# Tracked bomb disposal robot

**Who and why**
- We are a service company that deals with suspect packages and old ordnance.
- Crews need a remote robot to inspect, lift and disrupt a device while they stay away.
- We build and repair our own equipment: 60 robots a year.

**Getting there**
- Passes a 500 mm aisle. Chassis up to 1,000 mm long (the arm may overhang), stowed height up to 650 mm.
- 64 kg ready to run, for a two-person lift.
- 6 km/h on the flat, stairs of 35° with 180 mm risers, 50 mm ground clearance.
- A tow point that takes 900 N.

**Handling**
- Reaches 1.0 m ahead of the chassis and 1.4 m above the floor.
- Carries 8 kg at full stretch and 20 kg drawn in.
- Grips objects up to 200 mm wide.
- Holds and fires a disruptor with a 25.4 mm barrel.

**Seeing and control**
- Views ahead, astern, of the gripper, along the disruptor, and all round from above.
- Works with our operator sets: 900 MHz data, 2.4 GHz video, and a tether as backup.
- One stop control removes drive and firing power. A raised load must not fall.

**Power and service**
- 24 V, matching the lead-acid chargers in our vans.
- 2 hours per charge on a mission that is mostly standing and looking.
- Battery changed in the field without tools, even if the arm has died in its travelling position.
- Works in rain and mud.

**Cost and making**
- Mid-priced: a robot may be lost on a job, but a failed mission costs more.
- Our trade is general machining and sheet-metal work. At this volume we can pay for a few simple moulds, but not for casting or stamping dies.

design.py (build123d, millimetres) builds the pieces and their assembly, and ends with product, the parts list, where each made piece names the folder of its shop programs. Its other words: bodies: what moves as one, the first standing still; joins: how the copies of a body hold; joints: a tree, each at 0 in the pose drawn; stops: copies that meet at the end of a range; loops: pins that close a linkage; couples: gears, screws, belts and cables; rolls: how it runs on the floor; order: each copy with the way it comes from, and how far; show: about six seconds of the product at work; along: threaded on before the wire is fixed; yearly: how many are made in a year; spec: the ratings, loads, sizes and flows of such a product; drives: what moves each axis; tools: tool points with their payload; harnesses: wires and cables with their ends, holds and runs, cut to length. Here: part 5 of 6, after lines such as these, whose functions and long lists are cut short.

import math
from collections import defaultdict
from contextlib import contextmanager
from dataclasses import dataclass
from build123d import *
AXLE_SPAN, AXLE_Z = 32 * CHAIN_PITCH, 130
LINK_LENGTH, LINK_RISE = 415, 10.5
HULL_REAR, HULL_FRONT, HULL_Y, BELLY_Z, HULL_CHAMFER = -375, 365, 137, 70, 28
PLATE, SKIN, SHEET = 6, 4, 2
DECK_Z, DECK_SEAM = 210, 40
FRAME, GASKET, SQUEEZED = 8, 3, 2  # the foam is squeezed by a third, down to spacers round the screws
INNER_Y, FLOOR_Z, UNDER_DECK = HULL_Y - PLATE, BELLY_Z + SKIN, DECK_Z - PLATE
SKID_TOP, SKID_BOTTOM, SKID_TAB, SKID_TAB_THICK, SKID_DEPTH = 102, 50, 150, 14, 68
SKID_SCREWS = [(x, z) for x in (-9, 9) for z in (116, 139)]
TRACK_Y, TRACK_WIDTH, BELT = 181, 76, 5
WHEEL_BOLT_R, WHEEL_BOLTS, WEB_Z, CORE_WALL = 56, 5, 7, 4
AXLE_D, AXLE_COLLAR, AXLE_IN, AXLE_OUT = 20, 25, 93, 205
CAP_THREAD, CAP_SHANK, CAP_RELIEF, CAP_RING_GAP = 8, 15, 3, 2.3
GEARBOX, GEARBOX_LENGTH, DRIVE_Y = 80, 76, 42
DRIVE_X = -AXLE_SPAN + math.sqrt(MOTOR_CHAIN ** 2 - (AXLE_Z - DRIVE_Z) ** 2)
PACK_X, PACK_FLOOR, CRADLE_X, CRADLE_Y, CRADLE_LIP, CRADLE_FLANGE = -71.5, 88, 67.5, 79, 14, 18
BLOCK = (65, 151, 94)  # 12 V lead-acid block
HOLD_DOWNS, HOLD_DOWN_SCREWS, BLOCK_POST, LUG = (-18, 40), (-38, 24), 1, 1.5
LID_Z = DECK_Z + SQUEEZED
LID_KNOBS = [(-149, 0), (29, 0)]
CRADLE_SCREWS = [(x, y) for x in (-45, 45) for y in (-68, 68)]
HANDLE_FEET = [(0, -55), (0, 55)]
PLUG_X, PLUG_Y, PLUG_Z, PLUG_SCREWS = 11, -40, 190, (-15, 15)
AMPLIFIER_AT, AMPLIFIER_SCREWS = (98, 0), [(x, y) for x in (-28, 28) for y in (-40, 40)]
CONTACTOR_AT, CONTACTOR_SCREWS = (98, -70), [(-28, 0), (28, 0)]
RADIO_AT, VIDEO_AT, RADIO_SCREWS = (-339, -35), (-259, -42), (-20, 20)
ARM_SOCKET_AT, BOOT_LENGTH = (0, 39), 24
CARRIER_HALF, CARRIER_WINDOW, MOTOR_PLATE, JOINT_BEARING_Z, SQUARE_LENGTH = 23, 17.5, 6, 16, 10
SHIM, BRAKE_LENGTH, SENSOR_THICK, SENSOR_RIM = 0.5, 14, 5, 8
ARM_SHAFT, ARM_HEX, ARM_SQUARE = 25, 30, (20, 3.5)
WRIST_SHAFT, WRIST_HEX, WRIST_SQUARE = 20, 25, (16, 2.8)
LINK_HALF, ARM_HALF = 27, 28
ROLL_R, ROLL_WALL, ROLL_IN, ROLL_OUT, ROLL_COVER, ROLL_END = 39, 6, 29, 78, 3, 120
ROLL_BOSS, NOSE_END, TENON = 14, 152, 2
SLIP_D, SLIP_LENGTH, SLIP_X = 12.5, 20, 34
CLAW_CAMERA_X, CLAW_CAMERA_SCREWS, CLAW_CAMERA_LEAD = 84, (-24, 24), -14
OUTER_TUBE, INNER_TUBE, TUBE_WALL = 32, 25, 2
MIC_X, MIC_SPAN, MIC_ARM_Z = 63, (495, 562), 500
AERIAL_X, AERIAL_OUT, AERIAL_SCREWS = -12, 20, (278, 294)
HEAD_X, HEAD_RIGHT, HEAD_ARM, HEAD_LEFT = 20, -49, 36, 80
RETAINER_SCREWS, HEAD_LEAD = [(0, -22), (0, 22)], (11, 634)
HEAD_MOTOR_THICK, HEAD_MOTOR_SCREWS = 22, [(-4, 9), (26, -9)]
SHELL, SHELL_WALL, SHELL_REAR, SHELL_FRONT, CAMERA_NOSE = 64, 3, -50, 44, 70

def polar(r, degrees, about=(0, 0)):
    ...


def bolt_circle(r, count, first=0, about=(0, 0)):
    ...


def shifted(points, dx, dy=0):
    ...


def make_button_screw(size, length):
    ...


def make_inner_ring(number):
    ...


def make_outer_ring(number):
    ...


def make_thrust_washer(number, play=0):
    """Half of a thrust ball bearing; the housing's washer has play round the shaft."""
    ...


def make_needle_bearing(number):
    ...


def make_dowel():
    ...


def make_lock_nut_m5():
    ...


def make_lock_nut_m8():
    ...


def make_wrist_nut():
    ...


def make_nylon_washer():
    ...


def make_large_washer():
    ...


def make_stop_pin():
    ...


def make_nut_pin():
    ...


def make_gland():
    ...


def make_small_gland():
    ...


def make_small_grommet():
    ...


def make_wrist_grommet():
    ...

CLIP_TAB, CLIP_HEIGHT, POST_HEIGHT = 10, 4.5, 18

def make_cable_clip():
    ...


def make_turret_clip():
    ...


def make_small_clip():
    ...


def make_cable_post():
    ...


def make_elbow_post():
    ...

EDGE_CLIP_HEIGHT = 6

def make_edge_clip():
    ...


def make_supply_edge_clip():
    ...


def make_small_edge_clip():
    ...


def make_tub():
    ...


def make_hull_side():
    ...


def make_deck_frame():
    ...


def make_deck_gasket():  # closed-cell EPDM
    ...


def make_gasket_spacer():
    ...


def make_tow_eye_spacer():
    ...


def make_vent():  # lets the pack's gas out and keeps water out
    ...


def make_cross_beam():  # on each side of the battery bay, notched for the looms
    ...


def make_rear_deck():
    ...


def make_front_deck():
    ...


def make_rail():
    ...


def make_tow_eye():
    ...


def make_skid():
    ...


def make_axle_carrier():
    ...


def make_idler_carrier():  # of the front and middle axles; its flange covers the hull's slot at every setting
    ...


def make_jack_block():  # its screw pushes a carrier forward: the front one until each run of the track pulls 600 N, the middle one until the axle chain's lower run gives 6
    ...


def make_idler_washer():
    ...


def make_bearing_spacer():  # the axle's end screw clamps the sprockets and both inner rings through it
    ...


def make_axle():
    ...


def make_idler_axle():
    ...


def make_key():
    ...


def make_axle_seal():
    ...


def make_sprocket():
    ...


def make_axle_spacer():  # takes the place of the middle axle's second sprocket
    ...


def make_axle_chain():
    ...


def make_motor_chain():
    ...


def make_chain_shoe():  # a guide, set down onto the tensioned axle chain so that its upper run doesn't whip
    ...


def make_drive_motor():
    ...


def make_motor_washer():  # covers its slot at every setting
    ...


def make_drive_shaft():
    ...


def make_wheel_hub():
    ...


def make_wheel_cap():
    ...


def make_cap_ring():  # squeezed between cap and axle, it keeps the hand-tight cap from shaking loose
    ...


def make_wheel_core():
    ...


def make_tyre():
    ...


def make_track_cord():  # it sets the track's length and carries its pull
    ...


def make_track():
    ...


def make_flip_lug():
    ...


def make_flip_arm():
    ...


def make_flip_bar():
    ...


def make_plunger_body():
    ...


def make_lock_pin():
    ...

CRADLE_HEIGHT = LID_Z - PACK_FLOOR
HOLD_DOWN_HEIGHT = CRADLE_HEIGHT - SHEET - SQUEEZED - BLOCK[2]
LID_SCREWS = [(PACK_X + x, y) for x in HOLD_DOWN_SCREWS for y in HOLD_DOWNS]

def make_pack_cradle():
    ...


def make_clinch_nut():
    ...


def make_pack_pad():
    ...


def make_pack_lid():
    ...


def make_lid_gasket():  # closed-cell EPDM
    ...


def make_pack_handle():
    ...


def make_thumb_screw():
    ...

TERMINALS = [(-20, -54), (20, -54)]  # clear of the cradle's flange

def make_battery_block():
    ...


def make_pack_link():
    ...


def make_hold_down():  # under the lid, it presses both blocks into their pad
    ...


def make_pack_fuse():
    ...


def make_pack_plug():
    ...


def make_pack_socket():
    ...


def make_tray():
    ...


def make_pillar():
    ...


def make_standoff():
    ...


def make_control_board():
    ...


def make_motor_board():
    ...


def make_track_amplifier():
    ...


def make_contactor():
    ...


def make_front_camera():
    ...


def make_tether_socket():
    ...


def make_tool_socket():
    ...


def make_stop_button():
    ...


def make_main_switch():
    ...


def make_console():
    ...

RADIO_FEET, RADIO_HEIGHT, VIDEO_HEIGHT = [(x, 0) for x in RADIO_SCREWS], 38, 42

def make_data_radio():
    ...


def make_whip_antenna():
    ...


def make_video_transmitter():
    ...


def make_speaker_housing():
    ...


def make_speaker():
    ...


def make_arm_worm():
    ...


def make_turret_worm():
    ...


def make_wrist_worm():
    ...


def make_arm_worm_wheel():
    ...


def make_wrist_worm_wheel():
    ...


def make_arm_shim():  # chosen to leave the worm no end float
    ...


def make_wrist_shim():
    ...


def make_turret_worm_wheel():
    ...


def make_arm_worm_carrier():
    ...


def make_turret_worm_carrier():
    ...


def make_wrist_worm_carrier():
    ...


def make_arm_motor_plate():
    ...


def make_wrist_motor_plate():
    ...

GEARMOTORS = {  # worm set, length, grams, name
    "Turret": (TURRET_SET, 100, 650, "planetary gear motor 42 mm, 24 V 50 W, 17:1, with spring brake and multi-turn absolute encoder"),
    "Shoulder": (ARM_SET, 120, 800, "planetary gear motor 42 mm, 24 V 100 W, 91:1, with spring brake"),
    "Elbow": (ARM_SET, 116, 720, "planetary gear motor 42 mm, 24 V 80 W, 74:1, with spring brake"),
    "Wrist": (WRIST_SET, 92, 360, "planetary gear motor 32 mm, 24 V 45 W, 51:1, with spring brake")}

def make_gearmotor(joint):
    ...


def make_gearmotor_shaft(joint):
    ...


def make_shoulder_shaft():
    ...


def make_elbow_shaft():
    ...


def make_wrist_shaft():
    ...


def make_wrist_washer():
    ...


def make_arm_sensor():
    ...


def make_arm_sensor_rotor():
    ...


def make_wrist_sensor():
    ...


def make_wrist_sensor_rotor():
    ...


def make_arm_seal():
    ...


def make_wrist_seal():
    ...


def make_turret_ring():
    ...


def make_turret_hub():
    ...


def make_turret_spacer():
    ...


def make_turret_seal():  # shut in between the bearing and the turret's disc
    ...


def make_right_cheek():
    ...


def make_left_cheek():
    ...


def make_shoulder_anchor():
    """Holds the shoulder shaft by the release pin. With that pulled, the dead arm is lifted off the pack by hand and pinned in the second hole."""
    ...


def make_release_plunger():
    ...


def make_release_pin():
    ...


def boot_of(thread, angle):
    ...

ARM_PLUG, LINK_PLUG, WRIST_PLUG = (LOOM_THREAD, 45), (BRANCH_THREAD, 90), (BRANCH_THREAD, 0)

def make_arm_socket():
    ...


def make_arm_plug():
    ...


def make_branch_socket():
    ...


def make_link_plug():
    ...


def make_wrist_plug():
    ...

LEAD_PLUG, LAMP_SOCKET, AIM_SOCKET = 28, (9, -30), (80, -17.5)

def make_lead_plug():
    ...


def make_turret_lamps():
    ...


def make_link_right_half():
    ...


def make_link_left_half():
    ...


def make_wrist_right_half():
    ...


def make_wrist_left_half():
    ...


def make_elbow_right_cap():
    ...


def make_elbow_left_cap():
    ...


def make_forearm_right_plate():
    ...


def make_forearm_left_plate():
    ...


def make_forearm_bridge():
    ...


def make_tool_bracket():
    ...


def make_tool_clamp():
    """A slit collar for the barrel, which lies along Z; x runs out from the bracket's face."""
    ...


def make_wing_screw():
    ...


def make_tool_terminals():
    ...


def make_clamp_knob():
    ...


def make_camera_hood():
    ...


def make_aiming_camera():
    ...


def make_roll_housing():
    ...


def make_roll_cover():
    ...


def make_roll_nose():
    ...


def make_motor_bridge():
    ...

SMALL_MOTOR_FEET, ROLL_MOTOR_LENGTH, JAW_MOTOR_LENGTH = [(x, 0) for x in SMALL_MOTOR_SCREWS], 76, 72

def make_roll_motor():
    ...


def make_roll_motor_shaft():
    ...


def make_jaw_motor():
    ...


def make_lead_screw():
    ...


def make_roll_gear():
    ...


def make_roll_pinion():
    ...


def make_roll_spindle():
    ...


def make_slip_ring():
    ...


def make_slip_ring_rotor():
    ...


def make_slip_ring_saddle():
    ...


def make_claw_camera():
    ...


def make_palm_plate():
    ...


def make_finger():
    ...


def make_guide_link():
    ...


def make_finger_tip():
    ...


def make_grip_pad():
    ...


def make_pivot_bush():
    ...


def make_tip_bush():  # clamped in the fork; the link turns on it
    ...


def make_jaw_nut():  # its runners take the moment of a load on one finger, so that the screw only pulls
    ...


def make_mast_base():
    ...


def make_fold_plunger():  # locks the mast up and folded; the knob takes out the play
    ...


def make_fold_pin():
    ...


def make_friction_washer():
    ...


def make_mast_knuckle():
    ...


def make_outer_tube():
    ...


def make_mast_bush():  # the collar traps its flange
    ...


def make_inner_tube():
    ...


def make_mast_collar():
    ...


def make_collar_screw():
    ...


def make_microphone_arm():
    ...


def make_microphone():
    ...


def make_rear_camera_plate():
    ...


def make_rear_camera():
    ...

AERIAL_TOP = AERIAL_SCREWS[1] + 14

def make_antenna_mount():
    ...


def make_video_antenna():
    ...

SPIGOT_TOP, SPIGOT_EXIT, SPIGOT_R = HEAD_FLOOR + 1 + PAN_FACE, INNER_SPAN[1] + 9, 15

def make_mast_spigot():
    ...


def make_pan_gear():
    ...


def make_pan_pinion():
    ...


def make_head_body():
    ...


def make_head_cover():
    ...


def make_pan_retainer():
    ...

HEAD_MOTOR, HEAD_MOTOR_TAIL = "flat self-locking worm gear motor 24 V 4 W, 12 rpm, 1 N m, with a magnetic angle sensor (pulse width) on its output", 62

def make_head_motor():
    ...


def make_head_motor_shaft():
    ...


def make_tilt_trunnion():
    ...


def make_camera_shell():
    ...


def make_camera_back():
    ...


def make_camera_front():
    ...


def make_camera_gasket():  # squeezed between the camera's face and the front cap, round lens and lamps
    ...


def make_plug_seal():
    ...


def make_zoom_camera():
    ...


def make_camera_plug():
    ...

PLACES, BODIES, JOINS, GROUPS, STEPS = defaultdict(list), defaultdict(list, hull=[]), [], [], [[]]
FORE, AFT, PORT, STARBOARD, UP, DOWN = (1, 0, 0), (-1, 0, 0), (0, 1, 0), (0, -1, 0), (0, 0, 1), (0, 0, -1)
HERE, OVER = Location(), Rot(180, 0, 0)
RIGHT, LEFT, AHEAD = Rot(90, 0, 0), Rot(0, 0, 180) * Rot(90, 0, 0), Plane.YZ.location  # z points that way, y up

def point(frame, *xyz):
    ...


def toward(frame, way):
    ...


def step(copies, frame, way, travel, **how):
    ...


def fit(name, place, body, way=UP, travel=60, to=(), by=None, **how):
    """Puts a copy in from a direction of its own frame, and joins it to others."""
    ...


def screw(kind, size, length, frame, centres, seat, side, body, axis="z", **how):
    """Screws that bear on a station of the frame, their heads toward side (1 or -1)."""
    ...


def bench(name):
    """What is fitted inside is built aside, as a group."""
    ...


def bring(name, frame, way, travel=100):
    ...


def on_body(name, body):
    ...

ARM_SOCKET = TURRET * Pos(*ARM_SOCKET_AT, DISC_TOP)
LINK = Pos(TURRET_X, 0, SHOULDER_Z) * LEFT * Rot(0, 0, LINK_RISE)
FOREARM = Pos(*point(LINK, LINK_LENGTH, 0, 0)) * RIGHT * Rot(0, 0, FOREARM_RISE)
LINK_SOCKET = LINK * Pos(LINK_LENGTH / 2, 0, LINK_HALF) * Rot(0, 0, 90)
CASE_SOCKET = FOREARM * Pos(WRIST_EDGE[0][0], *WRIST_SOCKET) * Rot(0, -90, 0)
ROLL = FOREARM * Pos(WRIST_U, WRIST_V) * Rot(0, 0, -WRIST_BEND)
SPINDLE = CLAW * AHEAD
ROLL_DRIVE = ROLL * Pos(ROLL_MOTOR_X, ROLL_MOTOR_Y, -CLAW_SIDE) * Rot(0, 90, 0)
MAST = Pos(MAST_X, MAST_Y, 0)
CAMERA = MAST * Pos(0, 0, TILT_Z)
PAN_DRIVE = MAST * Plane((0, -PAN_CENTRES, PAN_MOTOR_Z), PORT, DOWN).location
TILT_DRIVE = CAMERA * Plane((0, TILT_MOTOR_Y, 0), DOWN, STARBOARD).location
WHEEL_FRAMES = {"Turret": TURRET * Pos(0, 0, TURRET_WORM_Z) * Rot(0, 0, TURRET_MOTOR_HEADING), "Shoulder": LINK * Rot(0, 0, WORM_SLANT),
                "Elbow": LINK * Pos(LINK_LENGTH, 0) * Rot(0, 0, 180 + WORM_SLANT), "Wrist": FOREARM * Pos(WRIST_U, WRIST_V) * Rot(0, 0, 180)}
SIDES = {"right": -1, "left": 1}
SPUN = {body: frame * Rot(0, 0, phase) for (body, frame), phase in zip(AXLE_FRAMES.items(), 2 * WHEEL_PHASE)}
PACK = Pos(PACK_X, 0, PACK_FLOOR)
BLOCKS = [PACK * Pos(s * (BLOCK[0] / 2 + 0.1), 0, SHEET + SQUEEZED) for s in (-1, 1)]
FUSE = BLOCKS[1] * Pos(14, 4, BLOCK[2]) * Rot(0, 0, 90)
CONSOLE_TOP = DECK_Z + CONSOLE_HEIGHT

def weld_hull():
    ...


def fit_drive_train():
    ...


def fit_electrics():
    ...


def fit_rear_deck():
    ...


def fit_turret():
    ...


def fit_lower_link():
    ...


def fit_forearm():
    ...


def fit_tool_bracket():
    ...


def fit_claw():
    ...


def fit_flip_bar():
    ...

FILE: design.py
def fit_pack():
    with bench("pack lid"):
        lid = fit("Pack lid", Pos(0, 0, LID_Z), "hull")
        fit("Lid gasket", Pos(0, 0, LID_Z - GASKET), "hull", DOWN, 10, lid, "glue")
        for at in LID_KNOBS:
            fit("Gasket spacer", Pos(*at, DECK_Z), "hull", DOWN, 10, lid, "glue")
        fit("Pack handle", Pos(PACK_X, 0, LID_Z + SKIN), "hull")
        screw("Button", 6, 12, HERE, shifted(HANDLE_FEET, PACK_X), LID_Z, -1, "hull")
        fit("Pack plug", Pos(PLUG_X, PLUG_Y, PLUG_Z), "hull", DOWN, 10)
        screw("Button", 4, 12, HERE, [(PLUG_X, PLUG_Y + y) for y in PLUG_SCREWS], LID_Z + SKIN, 1, "hull")
        for y in HOLD_DOWNS:
            fit("Hold down", Pos(PACK_X, y, LID_Z - HOLD_DOWN_HEIGHT), "hull", DOWN, 10)
        screw("Button", 4, 12, HERE, LID_SCREWS, LID_Z + SKIN, 1, "hull")
    with bench("pack"):
        cradle = fit("Pack cradle", PACK, "hull")
        for at in CRADLE_SCREWS:
            fit("Clinch nut", PACK * Pos(*at, CRADLE_HEIGHT - SHEET) * OVER, "hull", UP, 10, cradle, "press")
        foam = fit("Pack pad", PACK * Pos(0, 0, SHEET), "hull", to=cradle, by="glue", path=[[0, 0, 20], [140, 0, 0]])
        for place in BLOCKS:
            block = fit("Battery block", place, "hull", to=foam, by="glue", path=[[0, 0, 12], [150, 0, 0]])  # the pad is adhesive on both sides
        fit("Pack link", PACK * Pos(0, TERMINALS[0][1], SHEET + SQUEEZED + BLOCK[2] + BLOCK_POST), "hull", path=[[0, 0, 5], [0, 30, 0], [0, 0, 40]])
        for place in BLOCKS:
            screw("Button", 5, 8, place, TERMINALS, BLOCK[2] + BLOCK_POST + LUG, 1, "hull")
        fit("Pack fuse", FUSE, "hull", UP, 40, block, "glue")
        bring("pack lid", HERE, UP, 50)
        screw("Button", 4, 10, HERE, shifted(CRADLE_SCREWS, PACK_X), LID_Z + SKIN, 1, "hull")
    bring("pack", HERE, UP, 150)
    for at in LID_KNOBS:
        fit("Thumb screw", Pos(*at, LID_Z + SKIN), "hull", UP, 20)


def fit_tracks():
    for s in SIDES.values():
        for x in (-AXLE_SPAN / 2, AXLE_SPAN / 2):
            frame = Pos(x, s * HULL_Y, 0) * (LEFT if s > 0 else RIGHT)
            fit("Skid", frame, "hull", UP, 20)
            screw("Button", 5, 20, frame, SKID_SCREWS, SKID_TAB_THICK, 1, "hull")
    for body, spun in SPUN.items():
        middle = spun * Pos(0, 0, TRACK_Y)
        with bench(body):
            fit("Wheel hub", spun, body)
            core = fit("Wheel core", middle, body)
            fit("Tyre", middle, body, UP, 60, core, "glue")
            screw("Button", 6, 12, middle, bolt_circle(WHEEL_BOLT_R, WHEEL_BOLTS), WEB_Z + CORE_WALL, 1, body)
        bring(body, spun, UP, 70)
        fit("Cap ring", spun * Pos(0, 0, AXLE_OUT - CAP_RING_GAP / 2), body, UP, 15)
        fit("Wheel cap", spun * Pos(0, 0, AXLE_OUT), body, UP, 25)
    for side, s in SIDES.items():
        place = Pos(0, s * TRACK_Y, AXLE_Z) * RIGHT
        with bench(f"{side} track"):
            fit("Track", place, "hull", UP, 80, fit("Track cord", place, "hull"), "overmould")
        step([f"@{side} track"], HERE, UP, 0, in_place="wound")


for work in (weld_hull, fit_drive_train, fit_electrics, fit_turret, fit_rear_deck, fit_pack, fit_lower_link, fit_forearm, fit_claw, fit_tool_bracket, fit_flip_bar, fit_tracks):
    work()


# ================================================================ wiring
# Rails:   PACK   24 V 58 A   two 12 V blocks in series, through the 60 A fuse and the blind-mate plug to the contactor; all AWG8, which bears 68 A
#          DRIVE  24 V 52 A   contactor to the track amplifier, which limits each side to 26 A without end
#          VM     24 V 15 A   contactor's fused output to the motor board; the controller doesn't run arm and tracks at full load together
#          BAT    24 V  5 A   fused ahead of the contact; through the main switch it is +24V on the control board; the charger feeds it through a diode
#          +12V   3 A, +5V 1 A     converters on the control board; each branch to console, mast, arm and front has a resettable fuse
#          +12V_RADIO 1 A          a converter of its own, so that no fault on a loom takes the command link down
#          TOOL   24 V, isolated   a converter behind the stop button and the arming relay
# Loads:   track motors (26 A, 52 A peak) and their brakes   track amplifier          Right drive, Left drive
#          turret motor (2.5 A); its encoder                 BTN8982 pair; MCU        Turret
#          shoulder, elbow, wrist motors (4.9, 3.9, 2.2 A)   BTN8982 pairs            Turret, Arm, Link, Wrist
#          (each pair has a fuse for its wires and reports its current, by which the MCU limits the torque)
#          their spring brakes and the turret's (0.95 A)     fused low-side switch    Turret, Arm, Link, Wrist
#          their potentiometers, on a return of their own    MCU, filtered inputs     Turret, Arm, Link, Wrist
#          roll and jaw motors (1.1 A, limit 1.65 A)         DRV8251A                 Turret, Arm, Claw, Jaw (behind the slip ring)
#          pan and tilt motors (0.2 A, limit 0.4 A)          DRV8251A                 Mast, Head (behind the slip ring)
#          (each reports its current, by which the MCU sets the grip and switches a stalled motor off)
#          pan and tilt angle sensors                        MCU, pulse-width inputs  Mast, Head
#          five cameras, microphone                          video switch, radio      Front camera, Arm, Claw, Mast, Head; all screened
#          four tool outputs, each shorted at rest           two-pole relays          Turret and Arm to the forearm's terminals; Tools to the rear socket
#          stop button                                       in series with the contactor's coil, as is the MCU's watchdog output:
#                                                            either drops DRIVE and VM, and all brakes fall in     Console, Board supply
def poles(*motors):
    return [f"{motor}_{pole}" for motor in motors for pole in "AB"]


def camera_nets(branch, signal):
    """Supply, return, signal and screen."""
    return [f"+12V_{branch}", "GND", signal, "GND"]


def pot_nets(joint):
    return ["+5V_ARM", "AGND", f"POT_{joint}"]


ARM_MOTORS = poles("SHOULDER", "ELBOW", "WRIST", "ROLL", "JAW", "BRAKE")
ARM_SIGNALS = ["+12V_ARM", "GND", "LAMP", *pot_nets("SHOULDER"), "POT_ELBOW", "POT_WRIST"]
ARM_VIDEO = ["VIDEO_AIM", "GND", "VIDEO_CLAW", "GND"]
HEAD_CAMERA, REAR_CAMERA, MICROPHONE = (camera_nets("MAST", signal) for signal in ("VIDEO_MAST", "VIDEO_REAR", "MIC"))
HEAD_SIGNALS, RADIO = ["ZOOM", "+5V_HEAD", "ANGLE_PAN", "ANGLE_TILT"], ["+12V_RADIO", "GND", "RADIO_TX", "RADIO_RX", "MIC", "AUDIO"]
ENCODER, TETHER_NETS = ["+5V", "GND", "ENC_1", "ENC_2"], ["LINE_P", "LINE_N", "VIDEO_LINE", "GND", "CHARGE", "GND"]
BUS, REAR_TOOLS = ["SDA", "GND", "SCL", "GND", "ENABLE", "RELEASE"], poles("TOOL_2", "TOOL_3", "TOOL_4")
PINOUT = {
    "Control board": {"J1": ["BAT", "GND", "COIL_P", "COIL_N", "DRIVE_TX", "GND"],
                      "J2": ["BAT", "+24V", "+24V", "COIL_P", *RADIO, *camera_nets("SENDER", "VIDEO_OUT")],
                      "J3": [*HEAD_CAMERA, *HEAD_SIGNALS, *REAR_CAMERA, *MICROPHONE],
                      "J4": [*ARM_SIGNALS, *ARM_VIDEO, *ENCODER, "SPEAKER", "GND"],
                      "J5": camera_nets("FRONT", "VIDEO_FRONT"), "J6": TETHER_NETS, "J7": BUS, "J9": poles("TOOL_1"), "J10": REAR_TOOLS},
    "Motor board": {"J1": ["VM", "VM", "GND", "GND"], "J2": ARM_MOTORS, "J3": poles("TURRET"), "J4": poles("PAN", "TILT"), "J5": BUS}}
LOADS = {  # wire size, amps without end, colour
    "SHOULDER": (20, 4.9, "orange"), "ELBOW": (22, 3.9, "violet"), "WRIST": (24, 2.2, "brown"), "ROLL": (26, 1.1, "blue"), "JAW": (26, 1.1, "green"),
    "TURRET": (22, 2.5, "grey"), "PAN": (28, 0.2, "blue"), "TILT": (28, 0.2, "green"), "VM": (18, 6, "red"), "BAT": (22, 1.6, "red"), "+24V": (22, 1.6, "red"),
    "COIL": (22, 0.4, "blue"), "+12V": (26, 0.9, "red"), "GND": (26, 0.9, "black"), "+5V": (28, 0.05, "orange"), "LAMP": (28, 0.5, "grey"), "VIDEO": (28, 0.02, "yellow"),
    "BRAKE": (26, 0.7, "grey"), "TOOL": (26, 0.2, "yellow"), "AGND": (28, 0.01, "black")}


def socket(board, ref):
    return {"board": f"{board} board-1", "ref": ref}


def end(copy, frame, at, out, by="lead", row=None, **more):
    return {"on": copy, "by": by, "at": point(frame, *at), "out": toward(frame, out), **({"row": toward(frame, row)} if row else {}), **more}


def clip(name, k, height=CLIP_HEIGHT):
    place = PLACES[name][k - 1]
    return {"by": f"{name}-{k}", "at": point(place, 0, 0, height), "along": toward(place, FORE)}


def gland(name, height=9):
    return {**clip(name, 1, height), "along": toward(PLACES[name][0], UP)}


def stuck(copy, frame, at, along, by="tape", **more):
    return {"by": by, "on": copy, "at": point(frame, *at), "along": toward(frame, along), **more}


def beam_clips(name, first):
    return {"rear beam": clip(name, first, EDGE_CLIP_HEIGHT), "front beam": clip(name, first + 1, EDGE_CLIP_HEIGHT)}


def led(frame, *points):
    return [point(frame, *p) for p in points]


def covered(cover, *via):
    return {"via": list(via), "cover": cover}


def wires(nets, a, b, at_a=1, at_b=1, size=None):
    """At each end, pin after pin from a number, or the pin of a list that carries the net."""
    rows = []
    for k, net in enumerate(nets):
        gauge, amps, colour = LOADS.get(net.split("_")[0], (28, 0.05, "white"))
        gauge, amps = size or (gauge, amps)
        ends = [f"{name}.{at.index(net) + 1 if isinstance(at, list) else at + k}" for name, at in ((a, at_a), (b, at_b))]
        rows.append([net, *ends, f"AWG{gauge} PTFE {colour}", amps])
    return rows


def coax(net, a, b, pins_a, pins_b):
    """At each end the screen takes the pin after the core's."""
    i, j = pins_a.index(net) + 1, pins_b.index(net) + 1
    return {"kind": "flexing micro coax 75 ohm", "d": 1.2, "from": a, "to": b, "cores": [[net, str(i), str(j), "white", 0.02], ["GND", str(i + 1), str(j + 1), "black", 0.02]]}


def heavy(net, a, b, amps):
    return [[net, f"{a}.1", f"{b}.1", "AWG8 silicone red", amps], ["GND", f"{a}.2", f"{b}.2", "AWG8 silicone black", amps]]


def terminal(block, out):
    return end(f"Battery block-{block}", BLOCKS[block - 1], (*TERMINALS[block - 1], BLOCK[2] + BLOCK_POST), out, "ring M5", UP)


def pack_lead(name, net, colour, a, b, *way):
    return {"name": name, "after": "@pack lid" if "Pack plug-1" == b["on"] else "Pack fuse-1", "ends": {"a": a, "b": b}, "runs": [["a", *way, "b"]],
            "wires": [[net, "a.1", "b.1", f"AWG8 silicone {colour}", PACK_AMPS]]}


def drive_harness(k, side, s):
    nets = [*poles(side.upper()), *poles(f"{side.upper()}_BRAKE")]
    sizes = [("AWG12 silicone red", TRACK_AMPS), ("AWG12 silicone black", TRACK_AMPS), ("AWG22 silicone white", 0.5), ("AWG22 silicone white", 0.5)]
    return {"name": f"{side.capitalize()} drive", "after": "Contactor-1",
            "ends": {"motor": end(f"Drive motor-{k}", HERE, (DRIVE_X + GEARBOX_LENGTH / 2, s * DRIVE_Y, FLOOR_Z + 7), FORE, row=PORT),
                     "amplifier": end("Track amplifier-1", AMPLIFIER, (-35, s * 16, 16), AFT, "ferrule", PORT, pitch=6)},
            "holds": {"floor": stuck("Tub-1", HERE, (PACK_X, s * 30, FLOOR_Z + 4), FORE)},
            "runs": [["motor", 80, "floor", 140, "amplifier"]],
            "wires": [[net, f"motor.{pin}", f"amplifier.{pin}", *size] for pin, (net, size) in enumerate(zip(nets, sizes), 1)]}


def motor_tail(joint):
    return end(f"{joint} motor-1", PLACES[f"{joint} motor"][0], (0, 0, GEARMOTORS[joint][1] + BRAKE_LENGTH), UP, "Micro-Fit 2x2", FORE, after=f"@{joint} gearing", keyed="wire colour")


def sensor_lead(copy, joint, bore, angle):
    return end(copy, WHEEL_FRAMES[joint] * Rot(0, 0, angle), (bore / 2 + SENSOR_RIM, 0, JOINT_BEARING_Z - SENSOR_THICK / 2), FORE, "JST GH 3", PORT)


def joint_wires(joint, pins):
    return wires(poles(joint, "BRAKE"), "socket", joint.lower(), pins) + wires(pot_nets(joint), "socket", f"{joint.lower()} pot", pins)


def push_pull(plug, on, frame, size, count):
    return {**end(on, frame * boot_of(*size), (0, 0, BOOT_LENGTH), UP, f"push-pull {count}"), "drawn": f"{plug}-1"}


def lead_plug(k, on):
    return {**end(on, PLACES["Lead plug"][k - 1], (0, 0, LEAD_PLUG), UP, "M8 4"), "drawn": f"Lead plug-{k}"}


THREADED, PACK_AMPS, TRACK_AMPS = {"fitted_in_place": True}, 58, 26
SPLICED, HEAD_SPLICED = ["+12V_ARM", "GND", "+5V_ARM", "AGND", *poles("BRAKE")], ["+5V_HEAD", "GND"]
AMPLIFIER, CONTACTOR, PLUG = Pos(*AMPLIFIER_AT, FLOOR_Z), Pos(*CONTACTOR_AT, FLOOR_Z), Pos(PLUG_X, PLUG_Y, PLUG_Z)
FAR_END, CLAW_JOINT = LINK * Pos(LINK_LENGTH, 0) * Rot(0, 0, 180), (365, 36, 34)
ARM_PINS = ARM_MOTORS + ARM_SIGNALS + ARM_VIDEO + poles("TOOL_1")
LINK_PINS = poles("SHOULDER", "ELBOW", "BRAKE") + pot_nets("SHOULDER") + ["POT_ELBOW"]
WRIST_PINS = poles("WRIST", "BRAKE") + pot_nets("WRIST")
AIM_PINS, CLAW_PINS = camera_nets("ARM", "VIDEO_AIM"), camera_nets("ARM", "VIDEO_CLAW") + poles("ROLL", "JAW")
HEAD_PINS = HEAD_CAMERA + HEAD_SIGNALS + poles("PAN", "TILT")
HARNESSES = [
    pack_lead("Pack fuse lead", "CELL", "red", terminal(2, PORT), end("Pack fuse-1", FUSE, (-20, 0, 6), AFT), 28),
    pack_lead("Pack plus", "PACK", "red", end("Pack fuse-1", FUSE, (20, 0, 6), FORE), end("Pack plug-1", PLUG, (0, 20, 13), PORT), 125, [-8, 52, 201], [11, 20, 203]),
    pack_lead("Pack minus", "GND", "black", terminal(1, (*polar(1, 45), 0)), end("Pack plug-1", PLUG, (-7, 5, 14), AFT), 130, [-70, -36, 202]),
    {"name": "Battery feed", "after": "Pack socket-1",
     "ends": {"socket": end("Pack socket-1", PLUG, (0, 0, -22), DOWN, row=PORT), "in": end("Contactor-1", CONTACTOR, (-20, 4, 16), AFT, "ferrule", PORT, pitch=8)},
     "runs": [["socket", 130, [22, -48, 105], "in"]], "wires": heavy("PACK", "socket", "in", PACK_AMPS)},
    {"name": "Amplifier feed", "after": "Pack socket-1",
     "ends": {"out": end("Contactor-1", CONTACTOR, (20, 0, 16), FORE, "ferrule", PORT, pitch=8), "amplifier": end("Track amplifier-1", AMPLIFIER, (35, 0, 12), FORE, "ferrule", STARBOARD, pitch=8)},
     "runs": [["out", 130, [175, -35, 88], "amplifier"]], "wires": heavy("DRIVE", "out", "amplifier", 2 * TRACK_AMPS)},
    *[drive_harness(k, side, s) for k, (side, s) in enumerate(SIDES.items(), 1)],
    {"name": "Board supply", "after": "Deck gasket-1",
     "ends": {"fuses": end("Contactor-1", CONTACTOR, (-20, -6, 34), AFT, "Mini-Fit 2x4", PORT), "amplifier": end("Track amplifier-1", AMPLIFIER, (-28, -26, 26), UP, "JST PH 2", PORT),
              "motors": socket("Motor", "J1"), "control": socket("Control", "J1")},
     "holds": beam_clips("Supply edge clip", 1),
     "runs": [covered("braid", "fuses", 120, [42, -80, 140], [28, -88, 178], "front beam", 150, "rear beam"), ["amplifier", 145, [55, -45, 135], [32, -78, 178], "front beam"],
              ["rear beam", 60, [-178, -80, 198], "motors"], ["rear beam", 150, [-240, -88, 192], "control"]],
     "wires": wires(PINOUT["Motor board"]["J1"], "fuses", "motors", size=LOADS["VM"][:2]) + wires(PINOUT["Control board"]["J1"][:4], "fuses", "control", 5, size=LOADS["BAT"][:2])
     + wires(["DRIVE_TX", "GND"], "control", "amplifier", 5)},
    {"name": "Board link", "after": "Deck gasket-1", "ends": {"control": socket("Control", "J7"), "motors": socket("Motor", "J5")},
     "runs": [["control", 35, "motors"]], "wires": wires(BUS, "control", "motors")},
    {"name": "Tether", "after": "Deck gasket-1", "ends": {"control": socket("Control", "J6"), "tether": end("Tether socket-1", PLACES["Tether socket"][0], (0, 0, -9), DOWN)},
     "runs": [covered("twisted", "control", 45, "tether")], "wires": wires(TETHER_NETS[:4], "control", "tether") + wires(TETHER_NETS[4:], "control", "tether", 5, 5, size=(24, 1.6))},
    {"name": "Tools", "after": "Deck gasket-1", "ends": {"control": socket("Control", "J10"), "tools": end("Tool socket-1", PLACES["Tool socket"][0], (0, 0, -9), DOWN)},
     "runs": [covered("twisted", "control", 50, "tools")], "wires": wires(REAR_TOOLS, "control", "tools")},

    {"name": "Front camera", "after": "Deck gasket-1",
     "ends": {"control": socket("Control", "J5"), "camera": end("Front camera-1", PLACES["Front camera"][0], (-32, 0, 0), AFT)},
     "holds": {**beam_clips("Small edge clip", 1), "floor": clip("Small clip", 1), "pad": stuck("Tub-1", HERE, (255, 34, FLOOR_Z + 2), (*polar(1, -25), 0))},
     "runs": [["control", 150, [-235, 98, 186], "rear beam", 150, "front beam", 235, [45, 88, 176], [90, 72, 100], "floor", 93, "pad", 104, "camera"]],
     "cables": [{"kind": "4x0.14 screened cable", "d": 3.6, "from": "control", "to": "camera",
                 "cores": [[net, str(pin), str(pin), colour, 0.2] for pin, (net, colour) in enumerate(zip(PINOUT["Control board"]["J5"], ("red", "black", "yellow", "brown")), 1)]}]},
    {"name": "Turret", "after": "@front deck",
     "ends": {"control": socket("Control", "J4"), "arm motors": socket("Motor", "J2"), "turret drive": socket("Motor", "J3"), "tool": socket("Control", "J9"),
              "arm": end("Arm socket-1", ARM_SOCKET, (0, 0, -16), DOWN), "motor": end("Turret motor-1", PLACES["Turret motor"][0], (0, -20, 88), STARBOARD),
              "speaker": end("Speaker-1", PLACES["Speaker"][0], (0, 0, 18), UP, "JST PH 2", FORE, after="Speaker-1")},
     "holds": {**beam_clips("Edge clip", 1), "post": clip("Cable post", 1, POST_HEIGHT), "clip": clip("Turret clip", 1)},
     "runs": [["control", 155, [-225, 80, 192], "rear beam"], ["arm motors", 80, [-185, 82, 194], "rear beam"], ["turret drive", 55, [-168, 80, 194], "rear beam"],
              ["tool", 155, [-235, 84, 194], "rear beam"],
              covered("braid", "rear beam", 150, "front beam", 82, "post", 132, [150, 60, 140], "clip", 185, [245, 15, 112], [256, 34, 160], "arm"),
              ["front beam", 195, [45, 60, 182], [58, -20, 165], "motor"], ["front beam", 165, [60, 68, 184], [84, 30, 205], "speaker"]],
     "wires": wires(ARM_MOTORS, "arm motors", "arm") + wires(ARM_SIGNALS, "control", "arm", 1, ARM_PINS) + wires(poles("TOOL_1"), "tool", "arm", 1, ARM_PINS)
     + wires(poles("TURRET"), "turret drive", "motor") + wires(ENCODER, "control", "motor", 13, 3)
     + wires(poles("BRAKE"), "arm motors", "motor", ARM_MOTORS, 7, (26, 0.25)) + wires(["SPEAKER", "GND"], "control", "speaker", 17),
     "cables": [coax(net, "control", "arm", PINOUT["Control board"]["J4"], ARM_PINS) for net in ARM_VIDEO[::2]]},
    {"name": "Link", "after": "Branch socket-1",
     "ends": {"socket": end("Branch socket-1", LINK_SOCKET, (0, 0, -8), DOWN), "shoulder": motor_tail("Shoulder"), "elbow": motor_tail("Elbow"),
              "shoulder pot": sensor_lead("Arm sensor-1", "Shoulder", ARM_HEX, -25), "elbow pot": sensor_lead("Arm sensor-2", "Elbow", ARM_HEX, -25)},
     "holds": {"pad 1": stuck("Link left half-1", LINK, (100, 3, 21.5), FORE), "pad 2": stuck("Link left half-1", FAR_END, (100, 3, 21.5), FORE)},
     "runs": [["socket", 40, "shoulder"], ["socket", 40, "elbow"],
              ["socket", 125, *led(LINK, (198, 14, 9), (170, 17, 18)), "pad 1", 85, *led(LINK, (55, -4, 16)), "shoulder pot"],
              ["socket", 125, *led(FAR_END, (198, 14, 9), (170, 17, 18)), "pad 2", 85, *led(FAR_END, (55, -4, 16)), "elbow pot"]],
     "wires": joint_wires("SHOULDER", LINK_PINS) + joint_wires("ELBOW", LINK_PINS)},
    {"name": "Wrist", "after": "Branch socket-2",
     "ends": {"socket": end("Branch socket-2", CASE_SOCKET, (0, 0, -8), DOWN), "wrist": motor_tail("Wrist"), "wrist pot": sensor_lead("Wrist sensor-1", "Wrist", WRIST_HEX, 35)},
     "holds": {"pad": stuck("Wrist right half-1", FOREARM, (420, 27, 21.5), FORE)},
     "runs": [["socket", 25, "wrist"], ["socket", 95, *led(FOREARM, (350, 29, 15), (375, 27, 19)), "pad", 100, *led(FOREARM, (455, 24, 14), (456, 2, 12), (470, -6, 13)), "wrist pot"]],
     "wires": joint_wires("WRIST", WRIST_PINS)},
    {"name": "Claw", "after": "Wrist nut-1",
     "ends": {"loom": end("Wrist right half-1", FOREARM, CLAW_JOINT, FORE, "M8 8", mates="Arm.claw"),
              "roll": end("Roll motor-1", ROLL_DRIVE, (0, 0, -ROLL_MOTOR_LENGTH), DOWN, "JST XH 2", FORE, **THREADED),
              "ring": end(*on_body("Slip ring", "roll unit"), SPINDLE, (0, 0, SLIP_X), DOWN, "JST PH 2", FORE, **THREADED),
              "camera": end("Claw camera-1", PLACES["Claw camera"][0], (CLAW_CAMERA_LEAD, ROLL_WALL, -12), PORT, "JST GH 4", FORE, **THREADED)},
     "holds": {"case": clip("Small clip", 2), "shaft": gland("Wrist grommet", -2), "pad": stuck("Roll housing-1", ROLL, (*polar(31, 235), -68), (*polar(1, 325), 0))},
     "runs": [covered("sleeve", "loom", 55, "case", 105, *led(FOREARM, (478, 29, 42), (497, 15, 47)), "shaft", 132, *led(ROLL, (0, 0, -50), (-16, -2, -68)), "pad"),
              ["pad", 60, *led(ROLL, (10, -22, -62)), "ring"], ["pad", 85, *led(ROLL, (6, -18, -72), (8, 12, -62)), "roll"], ["pad", 100, *led(ROLL, (55, -22, -69)), "camera"]],
     "wires": [wire for nets, to in ((CLAW_PINS[:2], "camera"), (poles("ROLL"), "roll"), (poles("JAW"), "ring")) for wire in wires(nets, "loom", to, CLAW_PINS)],
     "cables": [coax("VIDEO_CLAW", "loom", "camera", CLAW_PINS, CLAW_PINS)]},
    {"name": "Arm", "after": "Wrist nut-1",  # it lies wholly outside, and comes off by its plugs
     "ends": {"plug": push_pull("Arm plug", "Arm socket-1", ARM_SOCKET, ARM_PLUG, len(ARM_PINS)),
              "fork": {"by": "splice", "body": "lower link", "at": point(LINK, 140, -4, LINK_HALF + POST_HEIGHT), "along": toward(LINK, FORE)},
              "link": push_pull("Link plug", "Branch socket-1", LINK_SOCKET, LINK_PLUG, len(LINK_PINS)),
              "wrist": push_pull("Wrist plug", "Branch socket-2", CASE_SOCKET, WRIST_PLUG, len(LINK_PINS)),
              "lamps": lead_plug(1, "Turret lamps-1"), "aim": {**lead_plug(2, "Aiming camera-1"), "after": "Lead plug-2"},
              "tool": end("Tool terminals-1", PLACES["Tool terminals"][0], (-16, 0, 5), AFT, "screw", PORT, pitch=4),
              "claw": end("Wrist right half-1", FOREARM, CLAW_JOINT, AFT, "M8 8", mates="Claw.loom")},
     "holds": {"post 1": clip("Cable post", 2, POST_HEIGHT), "post 2": clip("Elbow post", 1, POST_HEIGHT), "forearm": clip("Cable clip", 1), "bridge": clip("Cable clip", 2)},
     "runs": [covered("braid", "plug", 175, *led(LINK, (30, -4, 62)), "post 1", 38, "fork", 165, *led(LINK, (207, -14, 46)), "post 2", 270, *led(FOREARM, (22, 0, -68)), "forearm", 130,
                      *led(FOREARM, (150, 52, -46), (172, 63, -10)), "bridge"),
              covered("sleeve", "plug", 92, [278, 92, 280], "lamps"), covered("sleeve", "fork", 48, "link"), covered("sleeve", "forearm", 87, "tool"),
              covered("sleeve", "bridge", 110, "aim"), covered("sleeve", "bridge", 97, *led(FOREARM, (258, 55, 7)), "wrist"),
              covered("sleeve", "bridge", 140, *led(FOREARM, (262, 56, 18), (310, 42, 32)), "claw")],
     "wires": wires(SPLICED, "plug", "fork", ARM_PINS) + wires(["+12V_ARM", "LAMP"], "plug", "lamps", ARM_PINS) + [
         [net, f"fork.{SPLICED.index(net) + 1}" if net in SPLICED else start, *rest]
         for nets, to, first in ((LINK_PINS, "link", 1), (WRIST_PINS, "wrist", 1), (poles("TOOL_1"), "tool", 1), (AIM_PINS[:2], "aim", 1), (CLAW_PINS[:2], "claw", 1), (CLAW_PINS[4:], "claw", 5))
         for net, start, *rest in wires(nets, "plug", to, ARM_PINS, first)],
     "cables": [coax("VIDEO_AIM", "plug", "aim", ARM_PINS, AIM_PINS), coax("VIDEO_CLAW", "plug", "claw", ARM_PINS, CLAW_PINS)]},
    {"name": "Jaw", "after": "@claw",
     "ends": {"ring": end(*on_body("Slip ring rotor", "claw"), SPINDLE, (0, 0, SLIP_X + SLIP_LENGTH + 3), UP),
              "motor": end("Jaw motor-1", SPINDLE, (0, 0, NOSE_END - JAW_MOTOR_LENGTH), DOWN, "solder", FORE, pitch=4)},
     "runs": [["ring", 23, "motor"]], "wires": wires(poles("JAW"), "ring", "motor")},
    {"name": "Console", "after": "@console",
     "ends": {"control": socket("Control", "J2"), "switch": end("Main switch-1", PLACES["Main switch"][0], (0, 0, -24), DOWN), "stop": end("Stop button-1", PLACES["Stop button"][0], (0, 0, -24), DOWN),
              "radio": end("Data radio-1", HERE, (*RADIO_AT, CONSOLE_TOP), DOWN, "JST GH 6", FORE, after="Video transmitter-1"),
              "video": end("Video transmitter-1", HERE, (*VIDEO_AT, CONSOLE_TOP), DOWN, "JST GH 4", FORE, after="Video transmitter-1")},
     "holds": {"fork": {"at": [-290, -14, 218], "along": list(UP)}},
     "runs": [covered("spiral", "control", 65, "fork"), ["fork", 40, "switch"], ["fork", 55, "stop"], ["fork", 75, [-325, -20, 243], "radio"], ["fork", 65, [-275, -28, 247], "video"]],
     "wires": wires(["BAT", "+24V"], "control", "switch") + wires(["+24V", "COIL_P"], "control", "stop", 3) + wires(RADIO, "control", "radio", 5) + wires(camera_nets("SENDER", "VIDEO_OUT"), "control", "video", 11)},
    {"name": "Video antenna", "after": "Video antenna-1",
     "ends": {"sender": end("Video transmitter-1", HERE, (*VIDEO_AT, CONSOLE_TOP + VIDEO_HEIGHT + 3), UP, "SMA"),
              "mount": end("Antenna mount-1", PLACES["Antenna mount"][0], (8, -AERIAL_OUT, AERIAL_TOP - 4), FORE)},
     "runs": [["sender", 130, "mount"]], "cables": [{"kind": "coax RG316", "d": 2.5, "from": "sender", "to": "mount"}]},
    {"name": "Mast", "after": "Video antenna-1",
     "ends": {"control": {**socket("Control", "J3"), **THREADED}, "motors": {**socket("Motor", "J4"), **THREADED, "keyed": "red housing"},
              "ring": end(*on_body("Slip ring", "mast top"), MAST, (0, 0, SPIGOT_TOP - SLIP_LENGTH), DOWN),
              "rear": end("Rear camera-1", PLACES["Rear camera"][0], (-18, 0, -38), DOWN, "solder", PORT, pitch=2),
              "microphone": end("Microphone-1", MAST, (MIC_X, 0, MIC_SPAN[0] - 32), DOWN, "solder", PORT, pitch=2)},
     "holds": {"gland": gland("Gland"), "tie": {"tie": "Outer tube-1", "at": point(MAST, *polar(OUTER_TUBE / 2 + 3, 60), 440), "along": list(UP)}, "top": gland("Small gland")},
     "runs": [["control", 100, [-305, 55, 188], "gland"], ["motors", 110, [-275, 45, 192], "gland"],
              covered("braid", "gland", 243, *led(MAST, (34, 30, 320), (24, 29, 395)), "tie", 240, *led(MAST, (10, 48, 475), (0, 78, 545)), "top"), ["top", 33, *led(MAST, (0, 10, SPIGOT_EXIT)), "ring"],
              covered("sleeve", "gland", 200, *led(MAST, (15, 32, 275), (-35, 28, 315)), "rear"), covered("sleeve", "tie", 90, *led(MAST, (22, 18, 452), (48, 8, 440)), "microphone")],
     "wires": wires(HEAD_CAMERA[:2], "control", "ring") + wires(HEAD_SIGNALS, "control", "ring", HEAD_PINS, HEAD_PINS) + wires(poles("PAN", "TILT"), "motors", "ring", 1, HEAD_PINS)
     + wires(REAR_CAMERA[:2], "control", "rear", 9) + wires(MICROPHONE[:2], "control", "microphone", 13),
     "cables": [coax(pins[2], "control", to, PINOUT["Control board"]["J3"], pins) for to, pins in (("ring", HEAD_PINS), ("rear", REAR_CAMERA), ("microphone", MICROPHONE))]},
    {"name": "Head", "after": "Small grommet-1",
     "ends": {"ring": end(*on_body("Slip ring rotor", "head"), MAST, (0, 0, SPIGOT_TOP + 3), UP),
              "fork": {"by": "splice", "body": "head", "at": point(MAST, -4, 38, 632), "along": list(PORT)},
              "pan": end("Head motor-1", PAN_DRIVE, (HEAD_MOTOR_TAIL, 0, -HEAD_MOTOR_THICK / 2), FORE, "JST GH 5", PORT, keyed="wire colour"),
              "tilt": end("Head motor-2", TILT_DRIVE, (HEAD_MOTOR_TAIL, 0, -HEAD_MOTOR_THICK / 2), FORE, "JST GH 5", PORT, keyed="wire colour"),
              "camera": {**end("Zoom camera-1", CAMERA, (0, -SHELL / 2 - 9, -12), DOWN, "M8 5", **THREADED), "drawn": "Camera plug-1"}},
     "holds": {"grommet": {"by": "Small grommet-1", "at": point(MAST, HEAD_LEAD[0], HEAD_RIGHT + 2, HEAD_LEAD[1]), "along": list(PORT)}},
     "runs": [["ring", 50, *led(MAST, (-2, 12, 638)), "fork", 45, *led(MAST, (-2, 56, 644)), "pan"], ["fork", 55, "tilt"], ["ring", 60, *led(MAST, (10, -10, 638)), "grommet"],
              covered("sleeve", "grommet", 135, *led(MAST, (12, -72, 662), (4, -52, 692)), "camera")],
     "wires": wires(HEAD_CAMERA[:2] + ["ZOOM"], "ring", "camera", HEAD_PINS, HEAD_PINS) + wires(HEAD_SPLICED, "ring", "fork", HEAD_PINS) + [
         wire for axis in ("PAN", "TILT") for wire in wires([*poles(axis), f"ANGLE_{axis}"], "ring", axis.lower(), HEAD_PINS) + wires(HEAD_SPLICED, "fork", axis.lower(), 1, 4)],
     "cables": [coax("VIDEO_MAST", "ring", "camera", HEAD_PINS, HEAD_PINS)]},
]


# ================================================================ assembly
def copies(name, piece):
    return [place * piece for place in PLACES[name]]


if __name__ == "__main__":
    assembly = Compound(children=[
        *copies("Tub", make_tub()),  # Tub
        *copies("Hull side", make_hull_side()),  # Hull side
        *copies("Cross beam", make_cross_beam()),  # Cross beam
        *copies("Deck frame", make_deck_frame()),  # Deck frame
        *copies("Flip lug", make_flip_lug()),  # Flip lug
        *copies("Axle carrier", make_axle_carrier()),  # Axle carrier
        *copies("Axle", make_axle()),  # Axle
        *copies("Axle seal", make_axle_seal()),  # Axle seal
        *copies("Key", make_key()),  # Key
        *copies("Sprocket", make_sprocket()),  # Sprocket
        *copies("Large washer", make_large_washer()),  # Large washer
        *copies("Axle spacer", make_axle_spacer()),  # Axle spacer
        *copies("Idler carrier", make_idler_carrier()),  # Idler carrier
        *copies("Idler axle", make_idler_axle()),  # Idler axle
        *copies("Idler washer", make_idler_washer()),  # Idler washer
        *copies("Jack block", make_jack_block()),  # Jack block
        *copies("Drive motor", make_drive_motor()),  # Drive motor
        *copies("Drive shaft", make_drive_shaft()),  # Drive shaft
        *copies("Motor washer", make_motor_washer()),  # Motor washer
        *copies("Motor chain", make_motor_chain()),  # Motor chain
        *copies("Axle chain", make_axle_chain()),  # Axle chain
        *copies("Chain shoe", make_chain_shoe()),  # Chain shoe
        *copies("Track amplifier", make_track_amplifier()),  # Track amplifier
        *copies("Contactor", make_contactor()),  # Contactor
        *copies("Small clip", make_small_clip()),  # Small clip
        *copies("Supply edge clip", make_supply_edge_clip()),  # Supply edge clip
        *copies("Edge clip", make_edge_clip()),  # Edge clip
        *copies("Small edge clip", make_small_edge_clip()),  # Small edge clip
        *copies("Pack socket", make_pack_socket()),  # Pack socket
        *copies("Front camera", make_front_camera()),  # Front camera
        *copies("Tether socket", make_tether_socket()),  # Tether socket
        *copies("Tool socket", make_tool_socket()),  # Tool socket
        *copies("Vent", make_vent()),  # Vent
        *copies("Pillar", make_pillar()),  # Pillar
        *copies("Tray", make_tray()),  # Tray
        *copies("Standoff", make_standoff()),  # Standoff
        *copies("Control board", make_control_board()),  # Control board
        *copies("Motor board", make_motor_board()),  # Motor board
        *copies("Deck gasket", make_deck_gasket()),  # Deck gasket
        *copies("Gasket spacer", make_gasket_spacer()),  # Gasket spacer
        *copies("Tow eye spacer", make_tow_eye_spacer()),  # Tow eye spacer
        *copies("Turret hub", make_turret_hub()),  # Turret hub
        *copies("Right cheek", make_right_cheek()),  # Right cheek
        *copies("Arm socket", make_arm_socket()),  # Arm socket
        *copies("Speaker housing", make_speaker_housing()),  # Speaker housing
        *copies("Speaker", make_speaker()),  # Speaker
        *copies("Turret ring", make_turret_ring()),  # Turret ring
        *copies("Turret worm carrier", make_turret_worm_carrier()),  # Turret worm carrier
        *copies("Turret worm", make_turret_worm()),  # Turret worm
        *copies("Dowel", make_dowel()),  # Dowel
        *copies("Front deck", make_front_deck()),  # Front deck
        *copies("Turret seal", make_turret_seal()),  # Turret seal
        *copies("Turret spacer", make_turret_spacer()),  # Turret spacer
        *copies("Turret worm wheel", make_turret_worm_wheel()),  # Turret worm wheel
        *copies("Arm shim", make_arm_shim()),  # Arm shim
        *copies("Turret motor", make_gearmotor("Turret")),  # Turret motor
        *copies("Turret motor shaft", make_gearmotor_shaft("Turret")),  # Turret motor shaft
        *copies("Arm motor plate", make_arm_motor_plate()),  # Arm motor plate
        *copies("Turret clip", make_turret_clip()),  # Turret clip
        *copies("Cable post", make_cable_post()),  # Cable post
        *copies("Tow eye", make_tow_eye()),  # Tow eye
        *copies("Console", make_console()),  # Console
        *copies("Data radio", make_data_radio()),  # Data radio
        *copies("Video transmitter", make_video_transmitter()),  # Video transmitter
        *copies("Stop button", make_stop_button()),  # Stop button
        *copies("Main switch", make_main_switch()),  # Main switch
        *copies("Rear deck", make_rear_deck()),  # Rear deck
        *copies("Mast base", make_mast_base()),  # Mast base
        *copies("Stop pin", make_stop_pin()),  # Stop pin
        *copies("Antenna mount", make_antenna_mount()),  # Antenna mount
        *copies("Gland", make_gland()),  # Gland
        *copies("Rear camera", make_rear_camera()),  # Rear camera
        *copies("Rear camera plate", make_rear_camera_plate()),  # Rear camera plate
        *copies("Mast knuckle", make_mast_knuckle()),  # Mast knuckle
        *copies("Friction washer", make_friction_washer()),  # Friction washer
        *copies("Outer tube", make_outer_tube()),  # Outer tube
        *copies("Mast bush", make_mast_bush()),  # Mast bush
        *copies("Microphone arm", make_microphone_arm()),  # Microphone arm
        *copies("Microphone", make_microphone()),  # Microphone
        *copies("Mast collar", make_mast_collar()),  # Mast collar
        *copies("Collar screw", make_collar_screw()),  # Collar screw
        *copies("Clamp knob", make_clamp_knob()),  # Clamp knob
        *copies("Fold plunger", make_fold_plunger()),  # Fold plunger
        *copies("Fold pin", make_fold_pin()),  # Fold pin
        *copies("Camera shell", make_camera_shell()),  # Camera shell
        *copies("Zoom camera", make_zoom_camera()),  # Zoom camera
        *copies("Camera gasket", make_camera_gasket()),  # Camera gasket
        *copies("Camera front", make_camera_front()),  # Camera front
        *copies("Camera back", make_camera_back()),  # Camera back
        *copies("Tilt trunnion", make_tilt_trunnion()),  # Tilt trunnion
        *copies("Plug seal", make_plug_seal()),  # Plug seal
        *copies("Camera plug", make_camera_plug()),  # Camera plug
        *copies("Head motor", make_head_motor()),  # Head motor
        *copies("Head motor shaft", make_head_motor_shaft()),  # Head motor shaft
        *copies("Pan pinion", make_pan_pinion()),  # Pan pinion
        *copies("Mast spigot", make_mast_spigot()),  # Mast spigot
        *copies("Slip ring", make_slip_ring()),  # Slip ring
        *copies("Slip ring rotor", make_slip_ring_rotor()),  # Slip ring rotor
        *copies("Inner tube", make_inner_tube()),  # Inner tube
        *copies("Small gland", make_small_gland()),  # Small gland
        *copies("Head body", make_head_body()),  # Head body
        *copies("Pan retainer", make_pan_retainer()),  # Pan retainer
        *copies("Pan gear", make_pan_gear()),  # Pan gear
        *copies("Small grommet", make_small_grommet()),  # Small grommet
        *copies("Head cover", make_head_cover()),  # Head cover
        *copies("Video antenna", make_video_antenna()),  # Video antenna
        *copies("Whip antenna", make_whip_antenna()),  # Whip antenna
        *copies("Rail", make_rail()),  # Rail
        *copies("Pack lid", make_pack_lid()),  # Pack lid
        *copies("Lid gasket", make_lid_gasket()),  # Lid gasket
        *copies("Pack handle", make_pack_handle()),  # Pack handle
        *copies("Pack plug", make_pack_plug()),  # Pack plug
        *copies("Hold down", make_hold_down()),  # Hold down
        *copies("Pack cradle", make_pack_cradle()),  # Pack cradle
        *copies("Clinch nut", make_clinch_nut()),  # Clinch nut
        *copies("Pack pad", make_pack_pad()),  # Pack pad
        *copies("Battery block", make_battery_block()),  # Battery block
        *copies("Pack link", make_pack_link()),  # Pack link
        *copies("Pack fuse", make_pack_fuse()),  # Pack fuse
        *copies("Thumb screw", make_thumb_screw()),  # Thumb screw
        *copies("Link right half", make_link_right_half()),  # Link right half
        *copies("Arm seal", make_arm_seal()),  # Arm seal
        *copies("Link left half", make_link_left_half()),  # Link left half
        *copies("Arm sensor", make_arm_sensor()),  # Arm sensor
        *copies("Arm sensor rotor", make_arm_sensor_rotor()),  # Arm sensor rotor
        *copies("Arm worm carrier", make_arm_worm_carrier()),  # Arm worm carrier
        *copies("Arm worm", make_arm_worm()),  # Arm worm
        *copies("Shoulder motor", make_gearmotor("Shoulder")),  # Shoulder motor
        *copies("Shoulder motor shaft", make_gearmotor_shaft("Shoulder")),  # Shoulder motor shaft
        *copies("Shoulder shaft", make_shoulder_shaft()),  # Shoulder shaft
        *copies("Arm worm wheel", make_arm_worm_wheel()),  # Arm worm wheel
        *copies("Elbow motor", make_gearmotor("Elbow")),  # Elbow motor
        *copies("Elbow motor shaft", make_gearmotor_shaft("Elbow")),  # Elbow motor shaft
        *copies("Elbow shaft", make_elbow_shaft()),  # Elbow shaft
        *copies("Branch socket", make_branch_socket()),  # Branch socket
        *copies("Elbow post", make_elbow_post()),  # Elbow post
        *copies("Shoulder anchor", make_shoulder_anchor()),  # Shoulder anchor
        *copies("Release plunger", make_release_plunger()),  # Release plunger
        *copies("Release pin", make_release_pin()),  # Release pin
        *copies("Left cheek", make_left_cheek()),  # Left cheek
        *copies("Arm plug", make_arm_plug()),  # Arm plug
        *copies("Link plug", make_link_plug()),  # Link plug
        *copies("Turret lamps", make_turret_lamps()),  # Turret lamps
        *copies("Lead plug", make_lead_plug()),  # Lead plug
        *copies("Wrist right half", make_wrist_right_half()),  # Wrist right half
        *copies("Wrist seal", make_wrist_seal()),  # Wrist seal
        *copies("Wrist sensor", make_wrist_sensor()),  # Wrist sensor
        *copies("Wrist sensor rotor", make_wrist_sensor_rotor()),  # Wrist sensor rotor
        *copies("Wrist left half", make_wrist_left_half()),  # Wrist left half
        *copies("Wrist worm carrier", make_wrist_worm_carrier()),  # Wrist worm carrier
        *copies("Wrist worm", make_wrist_worm()),  # Wrist worm
        *copies("Wrist shim", make_wrist_shim()),  # Wrist shim
        *copies("Wrist motor", make_gearmotor("Wrist")),  # Wrist motor
        *copies("Wrist motor shaft", make_gearmotor_shaft("Wrist")),  # Wrist motor shaft
        *copies("Wrist motor plate", make_wrist_motor_plate()),  # Wrist motor plate
        *copies("Wrist shaft", make_wrist_shaft()),  # Wrist shaft
        *copies("Wrist worm wheel", make_wrist_worm_wheel()),  # Wrist worm wheel
        *copies("Wrist grommet", make_wrist_grommet()),  # Wrist grommet
        *copies("Forearm right plate", make_forearm_right_plate()),  # Forearm right plate
        *copies("Forearm bridge", make_forearm_bridge()),  # Forearm bridge
        *copies("Forearm left plate", make_forearm_left_plate()),  # Forearm left plate
        *copies("Elbow right cap", make_elbow_right_cap()),  # Elbow right cap
        *copies("Elbow left cap", make_elbow_left_cap()),  # Elbow left cap
        *copies("Wrist plug", make_wrist_plug()),  # Wrist plug
        *copies("Tool terminals", make_tool_terminals()),  # Tool terminals
        *copies("Cable clip", make_cable_clip()),  # Cable clip
        *copies("Roll spindle", make_roll_spindle()),  # Roll spindle
        *copies("Jaw motor", make_jaw_motor()),  # Jaw motor
        *copies("Lead screw", make_lead_screw()),  # Lead screw
        *copies("Roll motor", make_roll_motor()),  # Roll motor
        *copies("Roll motor shaft", make_roll_motor_shaft()),  # Roll motor shaft
        *copies("Motor bridge", make_motor_bridge()),  # Motor bridge
        *copies("Roll pinion", make_roll_pinion()),  # Roll pinion
        *copies("Jaw nut", make_jaw_nut()),  # Jaw nut
        *copies("Nut pin", make_nut_pin()),  # Nut pin
        *copies("Finger", make_finger()),  # Finger
        *copies("Pivot bush", make_pivot_bush()),  # Pivot bush
        *copies("Guide link", make_guide_link()),  # Guide link
        *copies("Roll nose", make_roll_nose()),  # Roll nose
        *copies("Roll gear", make_roll_gear()),  # Roll gear
        *copies("Palm plate", make_palm_plate()),  # Palm plate
        *copies("Lock nut m5", make_lock_nut_m5()),  # Lock nut m5
        *copies("Tip bush", make_tip_bush()),  # Tip bush
        *copies("Finger tip", make_finger_tip()),  # Finger tip
        *copies("Grip pad", make_grip_pad()),  # Grip pad
        *copies("Roll housing", make_roll_housing()),  # Roll housing
        *copies("Slip ring saddle", make_slip_ring_saddle()),  # Slip ring saddle
        *copies("Claw camera", make_claw_camera()),  # Claw camera
        *copies("Wrist washer", make_wrist_washer()),  # Wrist washer
        *copies("Wrist nut", make_wrist_nut()),  # Wrist nut
        *copies("Roll cover", make_roll_cover()),  # Roll cover
        *copies("Tool bracket", make_tool_bracket()),  # Tool bracket
        *copies("Tool clamp", make_tool_clamp()),  # Tool clamp
        *copies("Wing screw", make_wing_screw()),  # Wing screw
        *copies("Aiming camera", make_aiming_camera()),  # Aiming camera
        *copies("Camera hood", make_camera_hood()),  # Camera hood
        *copies("Flip arm", make_flip_arm()),  # Flip arm
        *copies("Nylon washer", make_nylon_washer()),  # Nylon washer
        *copies("Lock nut m8", make_lock_nut_m8()),  # Lock nut m8
        *copies("Flip bar", make_flip_bar()),  # Flip bar
        *copies("Plunger body", make_plunger_body()),  # Plunger body
        *copies("Lock pin", make_lock_pin()),  # Lock pin
        *copies("Skid", make_skid()),  # Skid
        *copies("Wheel hub", make_wheel_hub()),  # Wheel hub
        *copies("Wheel core", make_wheel_core()),  # Wheel core
        *copies("Tyre", make_tyre()),  # Tyre
        *copies("Cap ring", make_cap_ring()),  # Cap ring
        *copies("Wheel cap", make_wheel_cap()),  # Wheel cap
        *copies("Track cord", make_track_cord()),  # Track cord
        *copies("Track", make_track()),  # Track
        *copies("Bearing 51100 inner", make_thrust_washer("51100")),  # Bearing 51100 inner
        *copies("Bearing 51100 outer", make_thrust_washer("51100", 1)),  # Bearing 51100 outer
        *copies("Bearing 51101 inner", make_thrust_washer("51101")),  # Bearing 51101 inner
        *copies("Bearing 51101 outer", make_thrust_washer("51101", 1)),  # Bearing 51101 outer
        *copies("Bearing 6004 inner", make_inner_ring("6004")),  # Bearing 6004 inner
        *copies("Bearing 6004 outer", make_outer_ring("6004")),  # Bearing 6004 outer
        *copies("Bearing 6801 inner", make_inner_ring("6801")),  # Bearing 6801 inner
        *copies("Bearing 6801 outer", make_outer_ring("6801")),  # Bearing 6801 outer
        *copies("Bearing 6803 inner", make_inner_ring("6803")),  # Bearing 6803 inner
        *copies("Bearing 6803 outer", make_outer_ring("6803")),  # Bearing 6803 outer
        *copies("Bearing 6806 inner", make_inner_ring("6806")),  # Bearing 6806 inner
        *copies("Bearing 6806 outer", make_outer_ring("6806")),  # Bearing 6806 outer
        *copies("Bearing 6904 inner", make_inner_ring("6904")),  # Bearing 6904 inner
        *copies("Bearing 6904 outer", make_outer_ring("6904")),  # Bearing 6904 outer
        *copies("Bearing 6905 inner", make_inner_ring("6905")),  # Bearing 6905 inner
        *copies("Bearing 6905 outer", make_outer_ring("6905")),  # Bearing 6905 outer
        *copies("Bearing 7201B inner", make_inner_ring("7201B")),  # Bearing 7201B inner
        *copies("Bearing 7201B outer", make_outer_ring("7201B")),  # Bearing 7201B outer

        *copies("Bearing 7203B inner", make_inner_ring("7203B")),  # Bearing 7203B inner
        *copies("Bearing 7203B outer", make_outer_ring("7203B")),  # Bearing 7203B outer
        *copies("Bearing HK1010", make_needle_bearing("HK1010")),  # Bearing HK1010
        *copies("Bearing HK1210", make_needle_bearing("HK1210")),  # Bearing HK1210
        *copies("Bearing QJ1824 inner", make_inner_ring("QJ1824")),  # Bearing QJ1824 inner
        *copies("Bearing QJ1824 outer", make_outer_ring("QJ1824")),  # Bearing QJ1824 outer
        *copies("Bearing spacer", make_bearing_spacer()),  # Bearing spacer
        *copies("Button screw M3x8", make_button_screw(3, 8)),  # Button screw M3x8
        *copies("Button screw M4x10", make_button_screw(4, 10)),  # Button screw M4x10
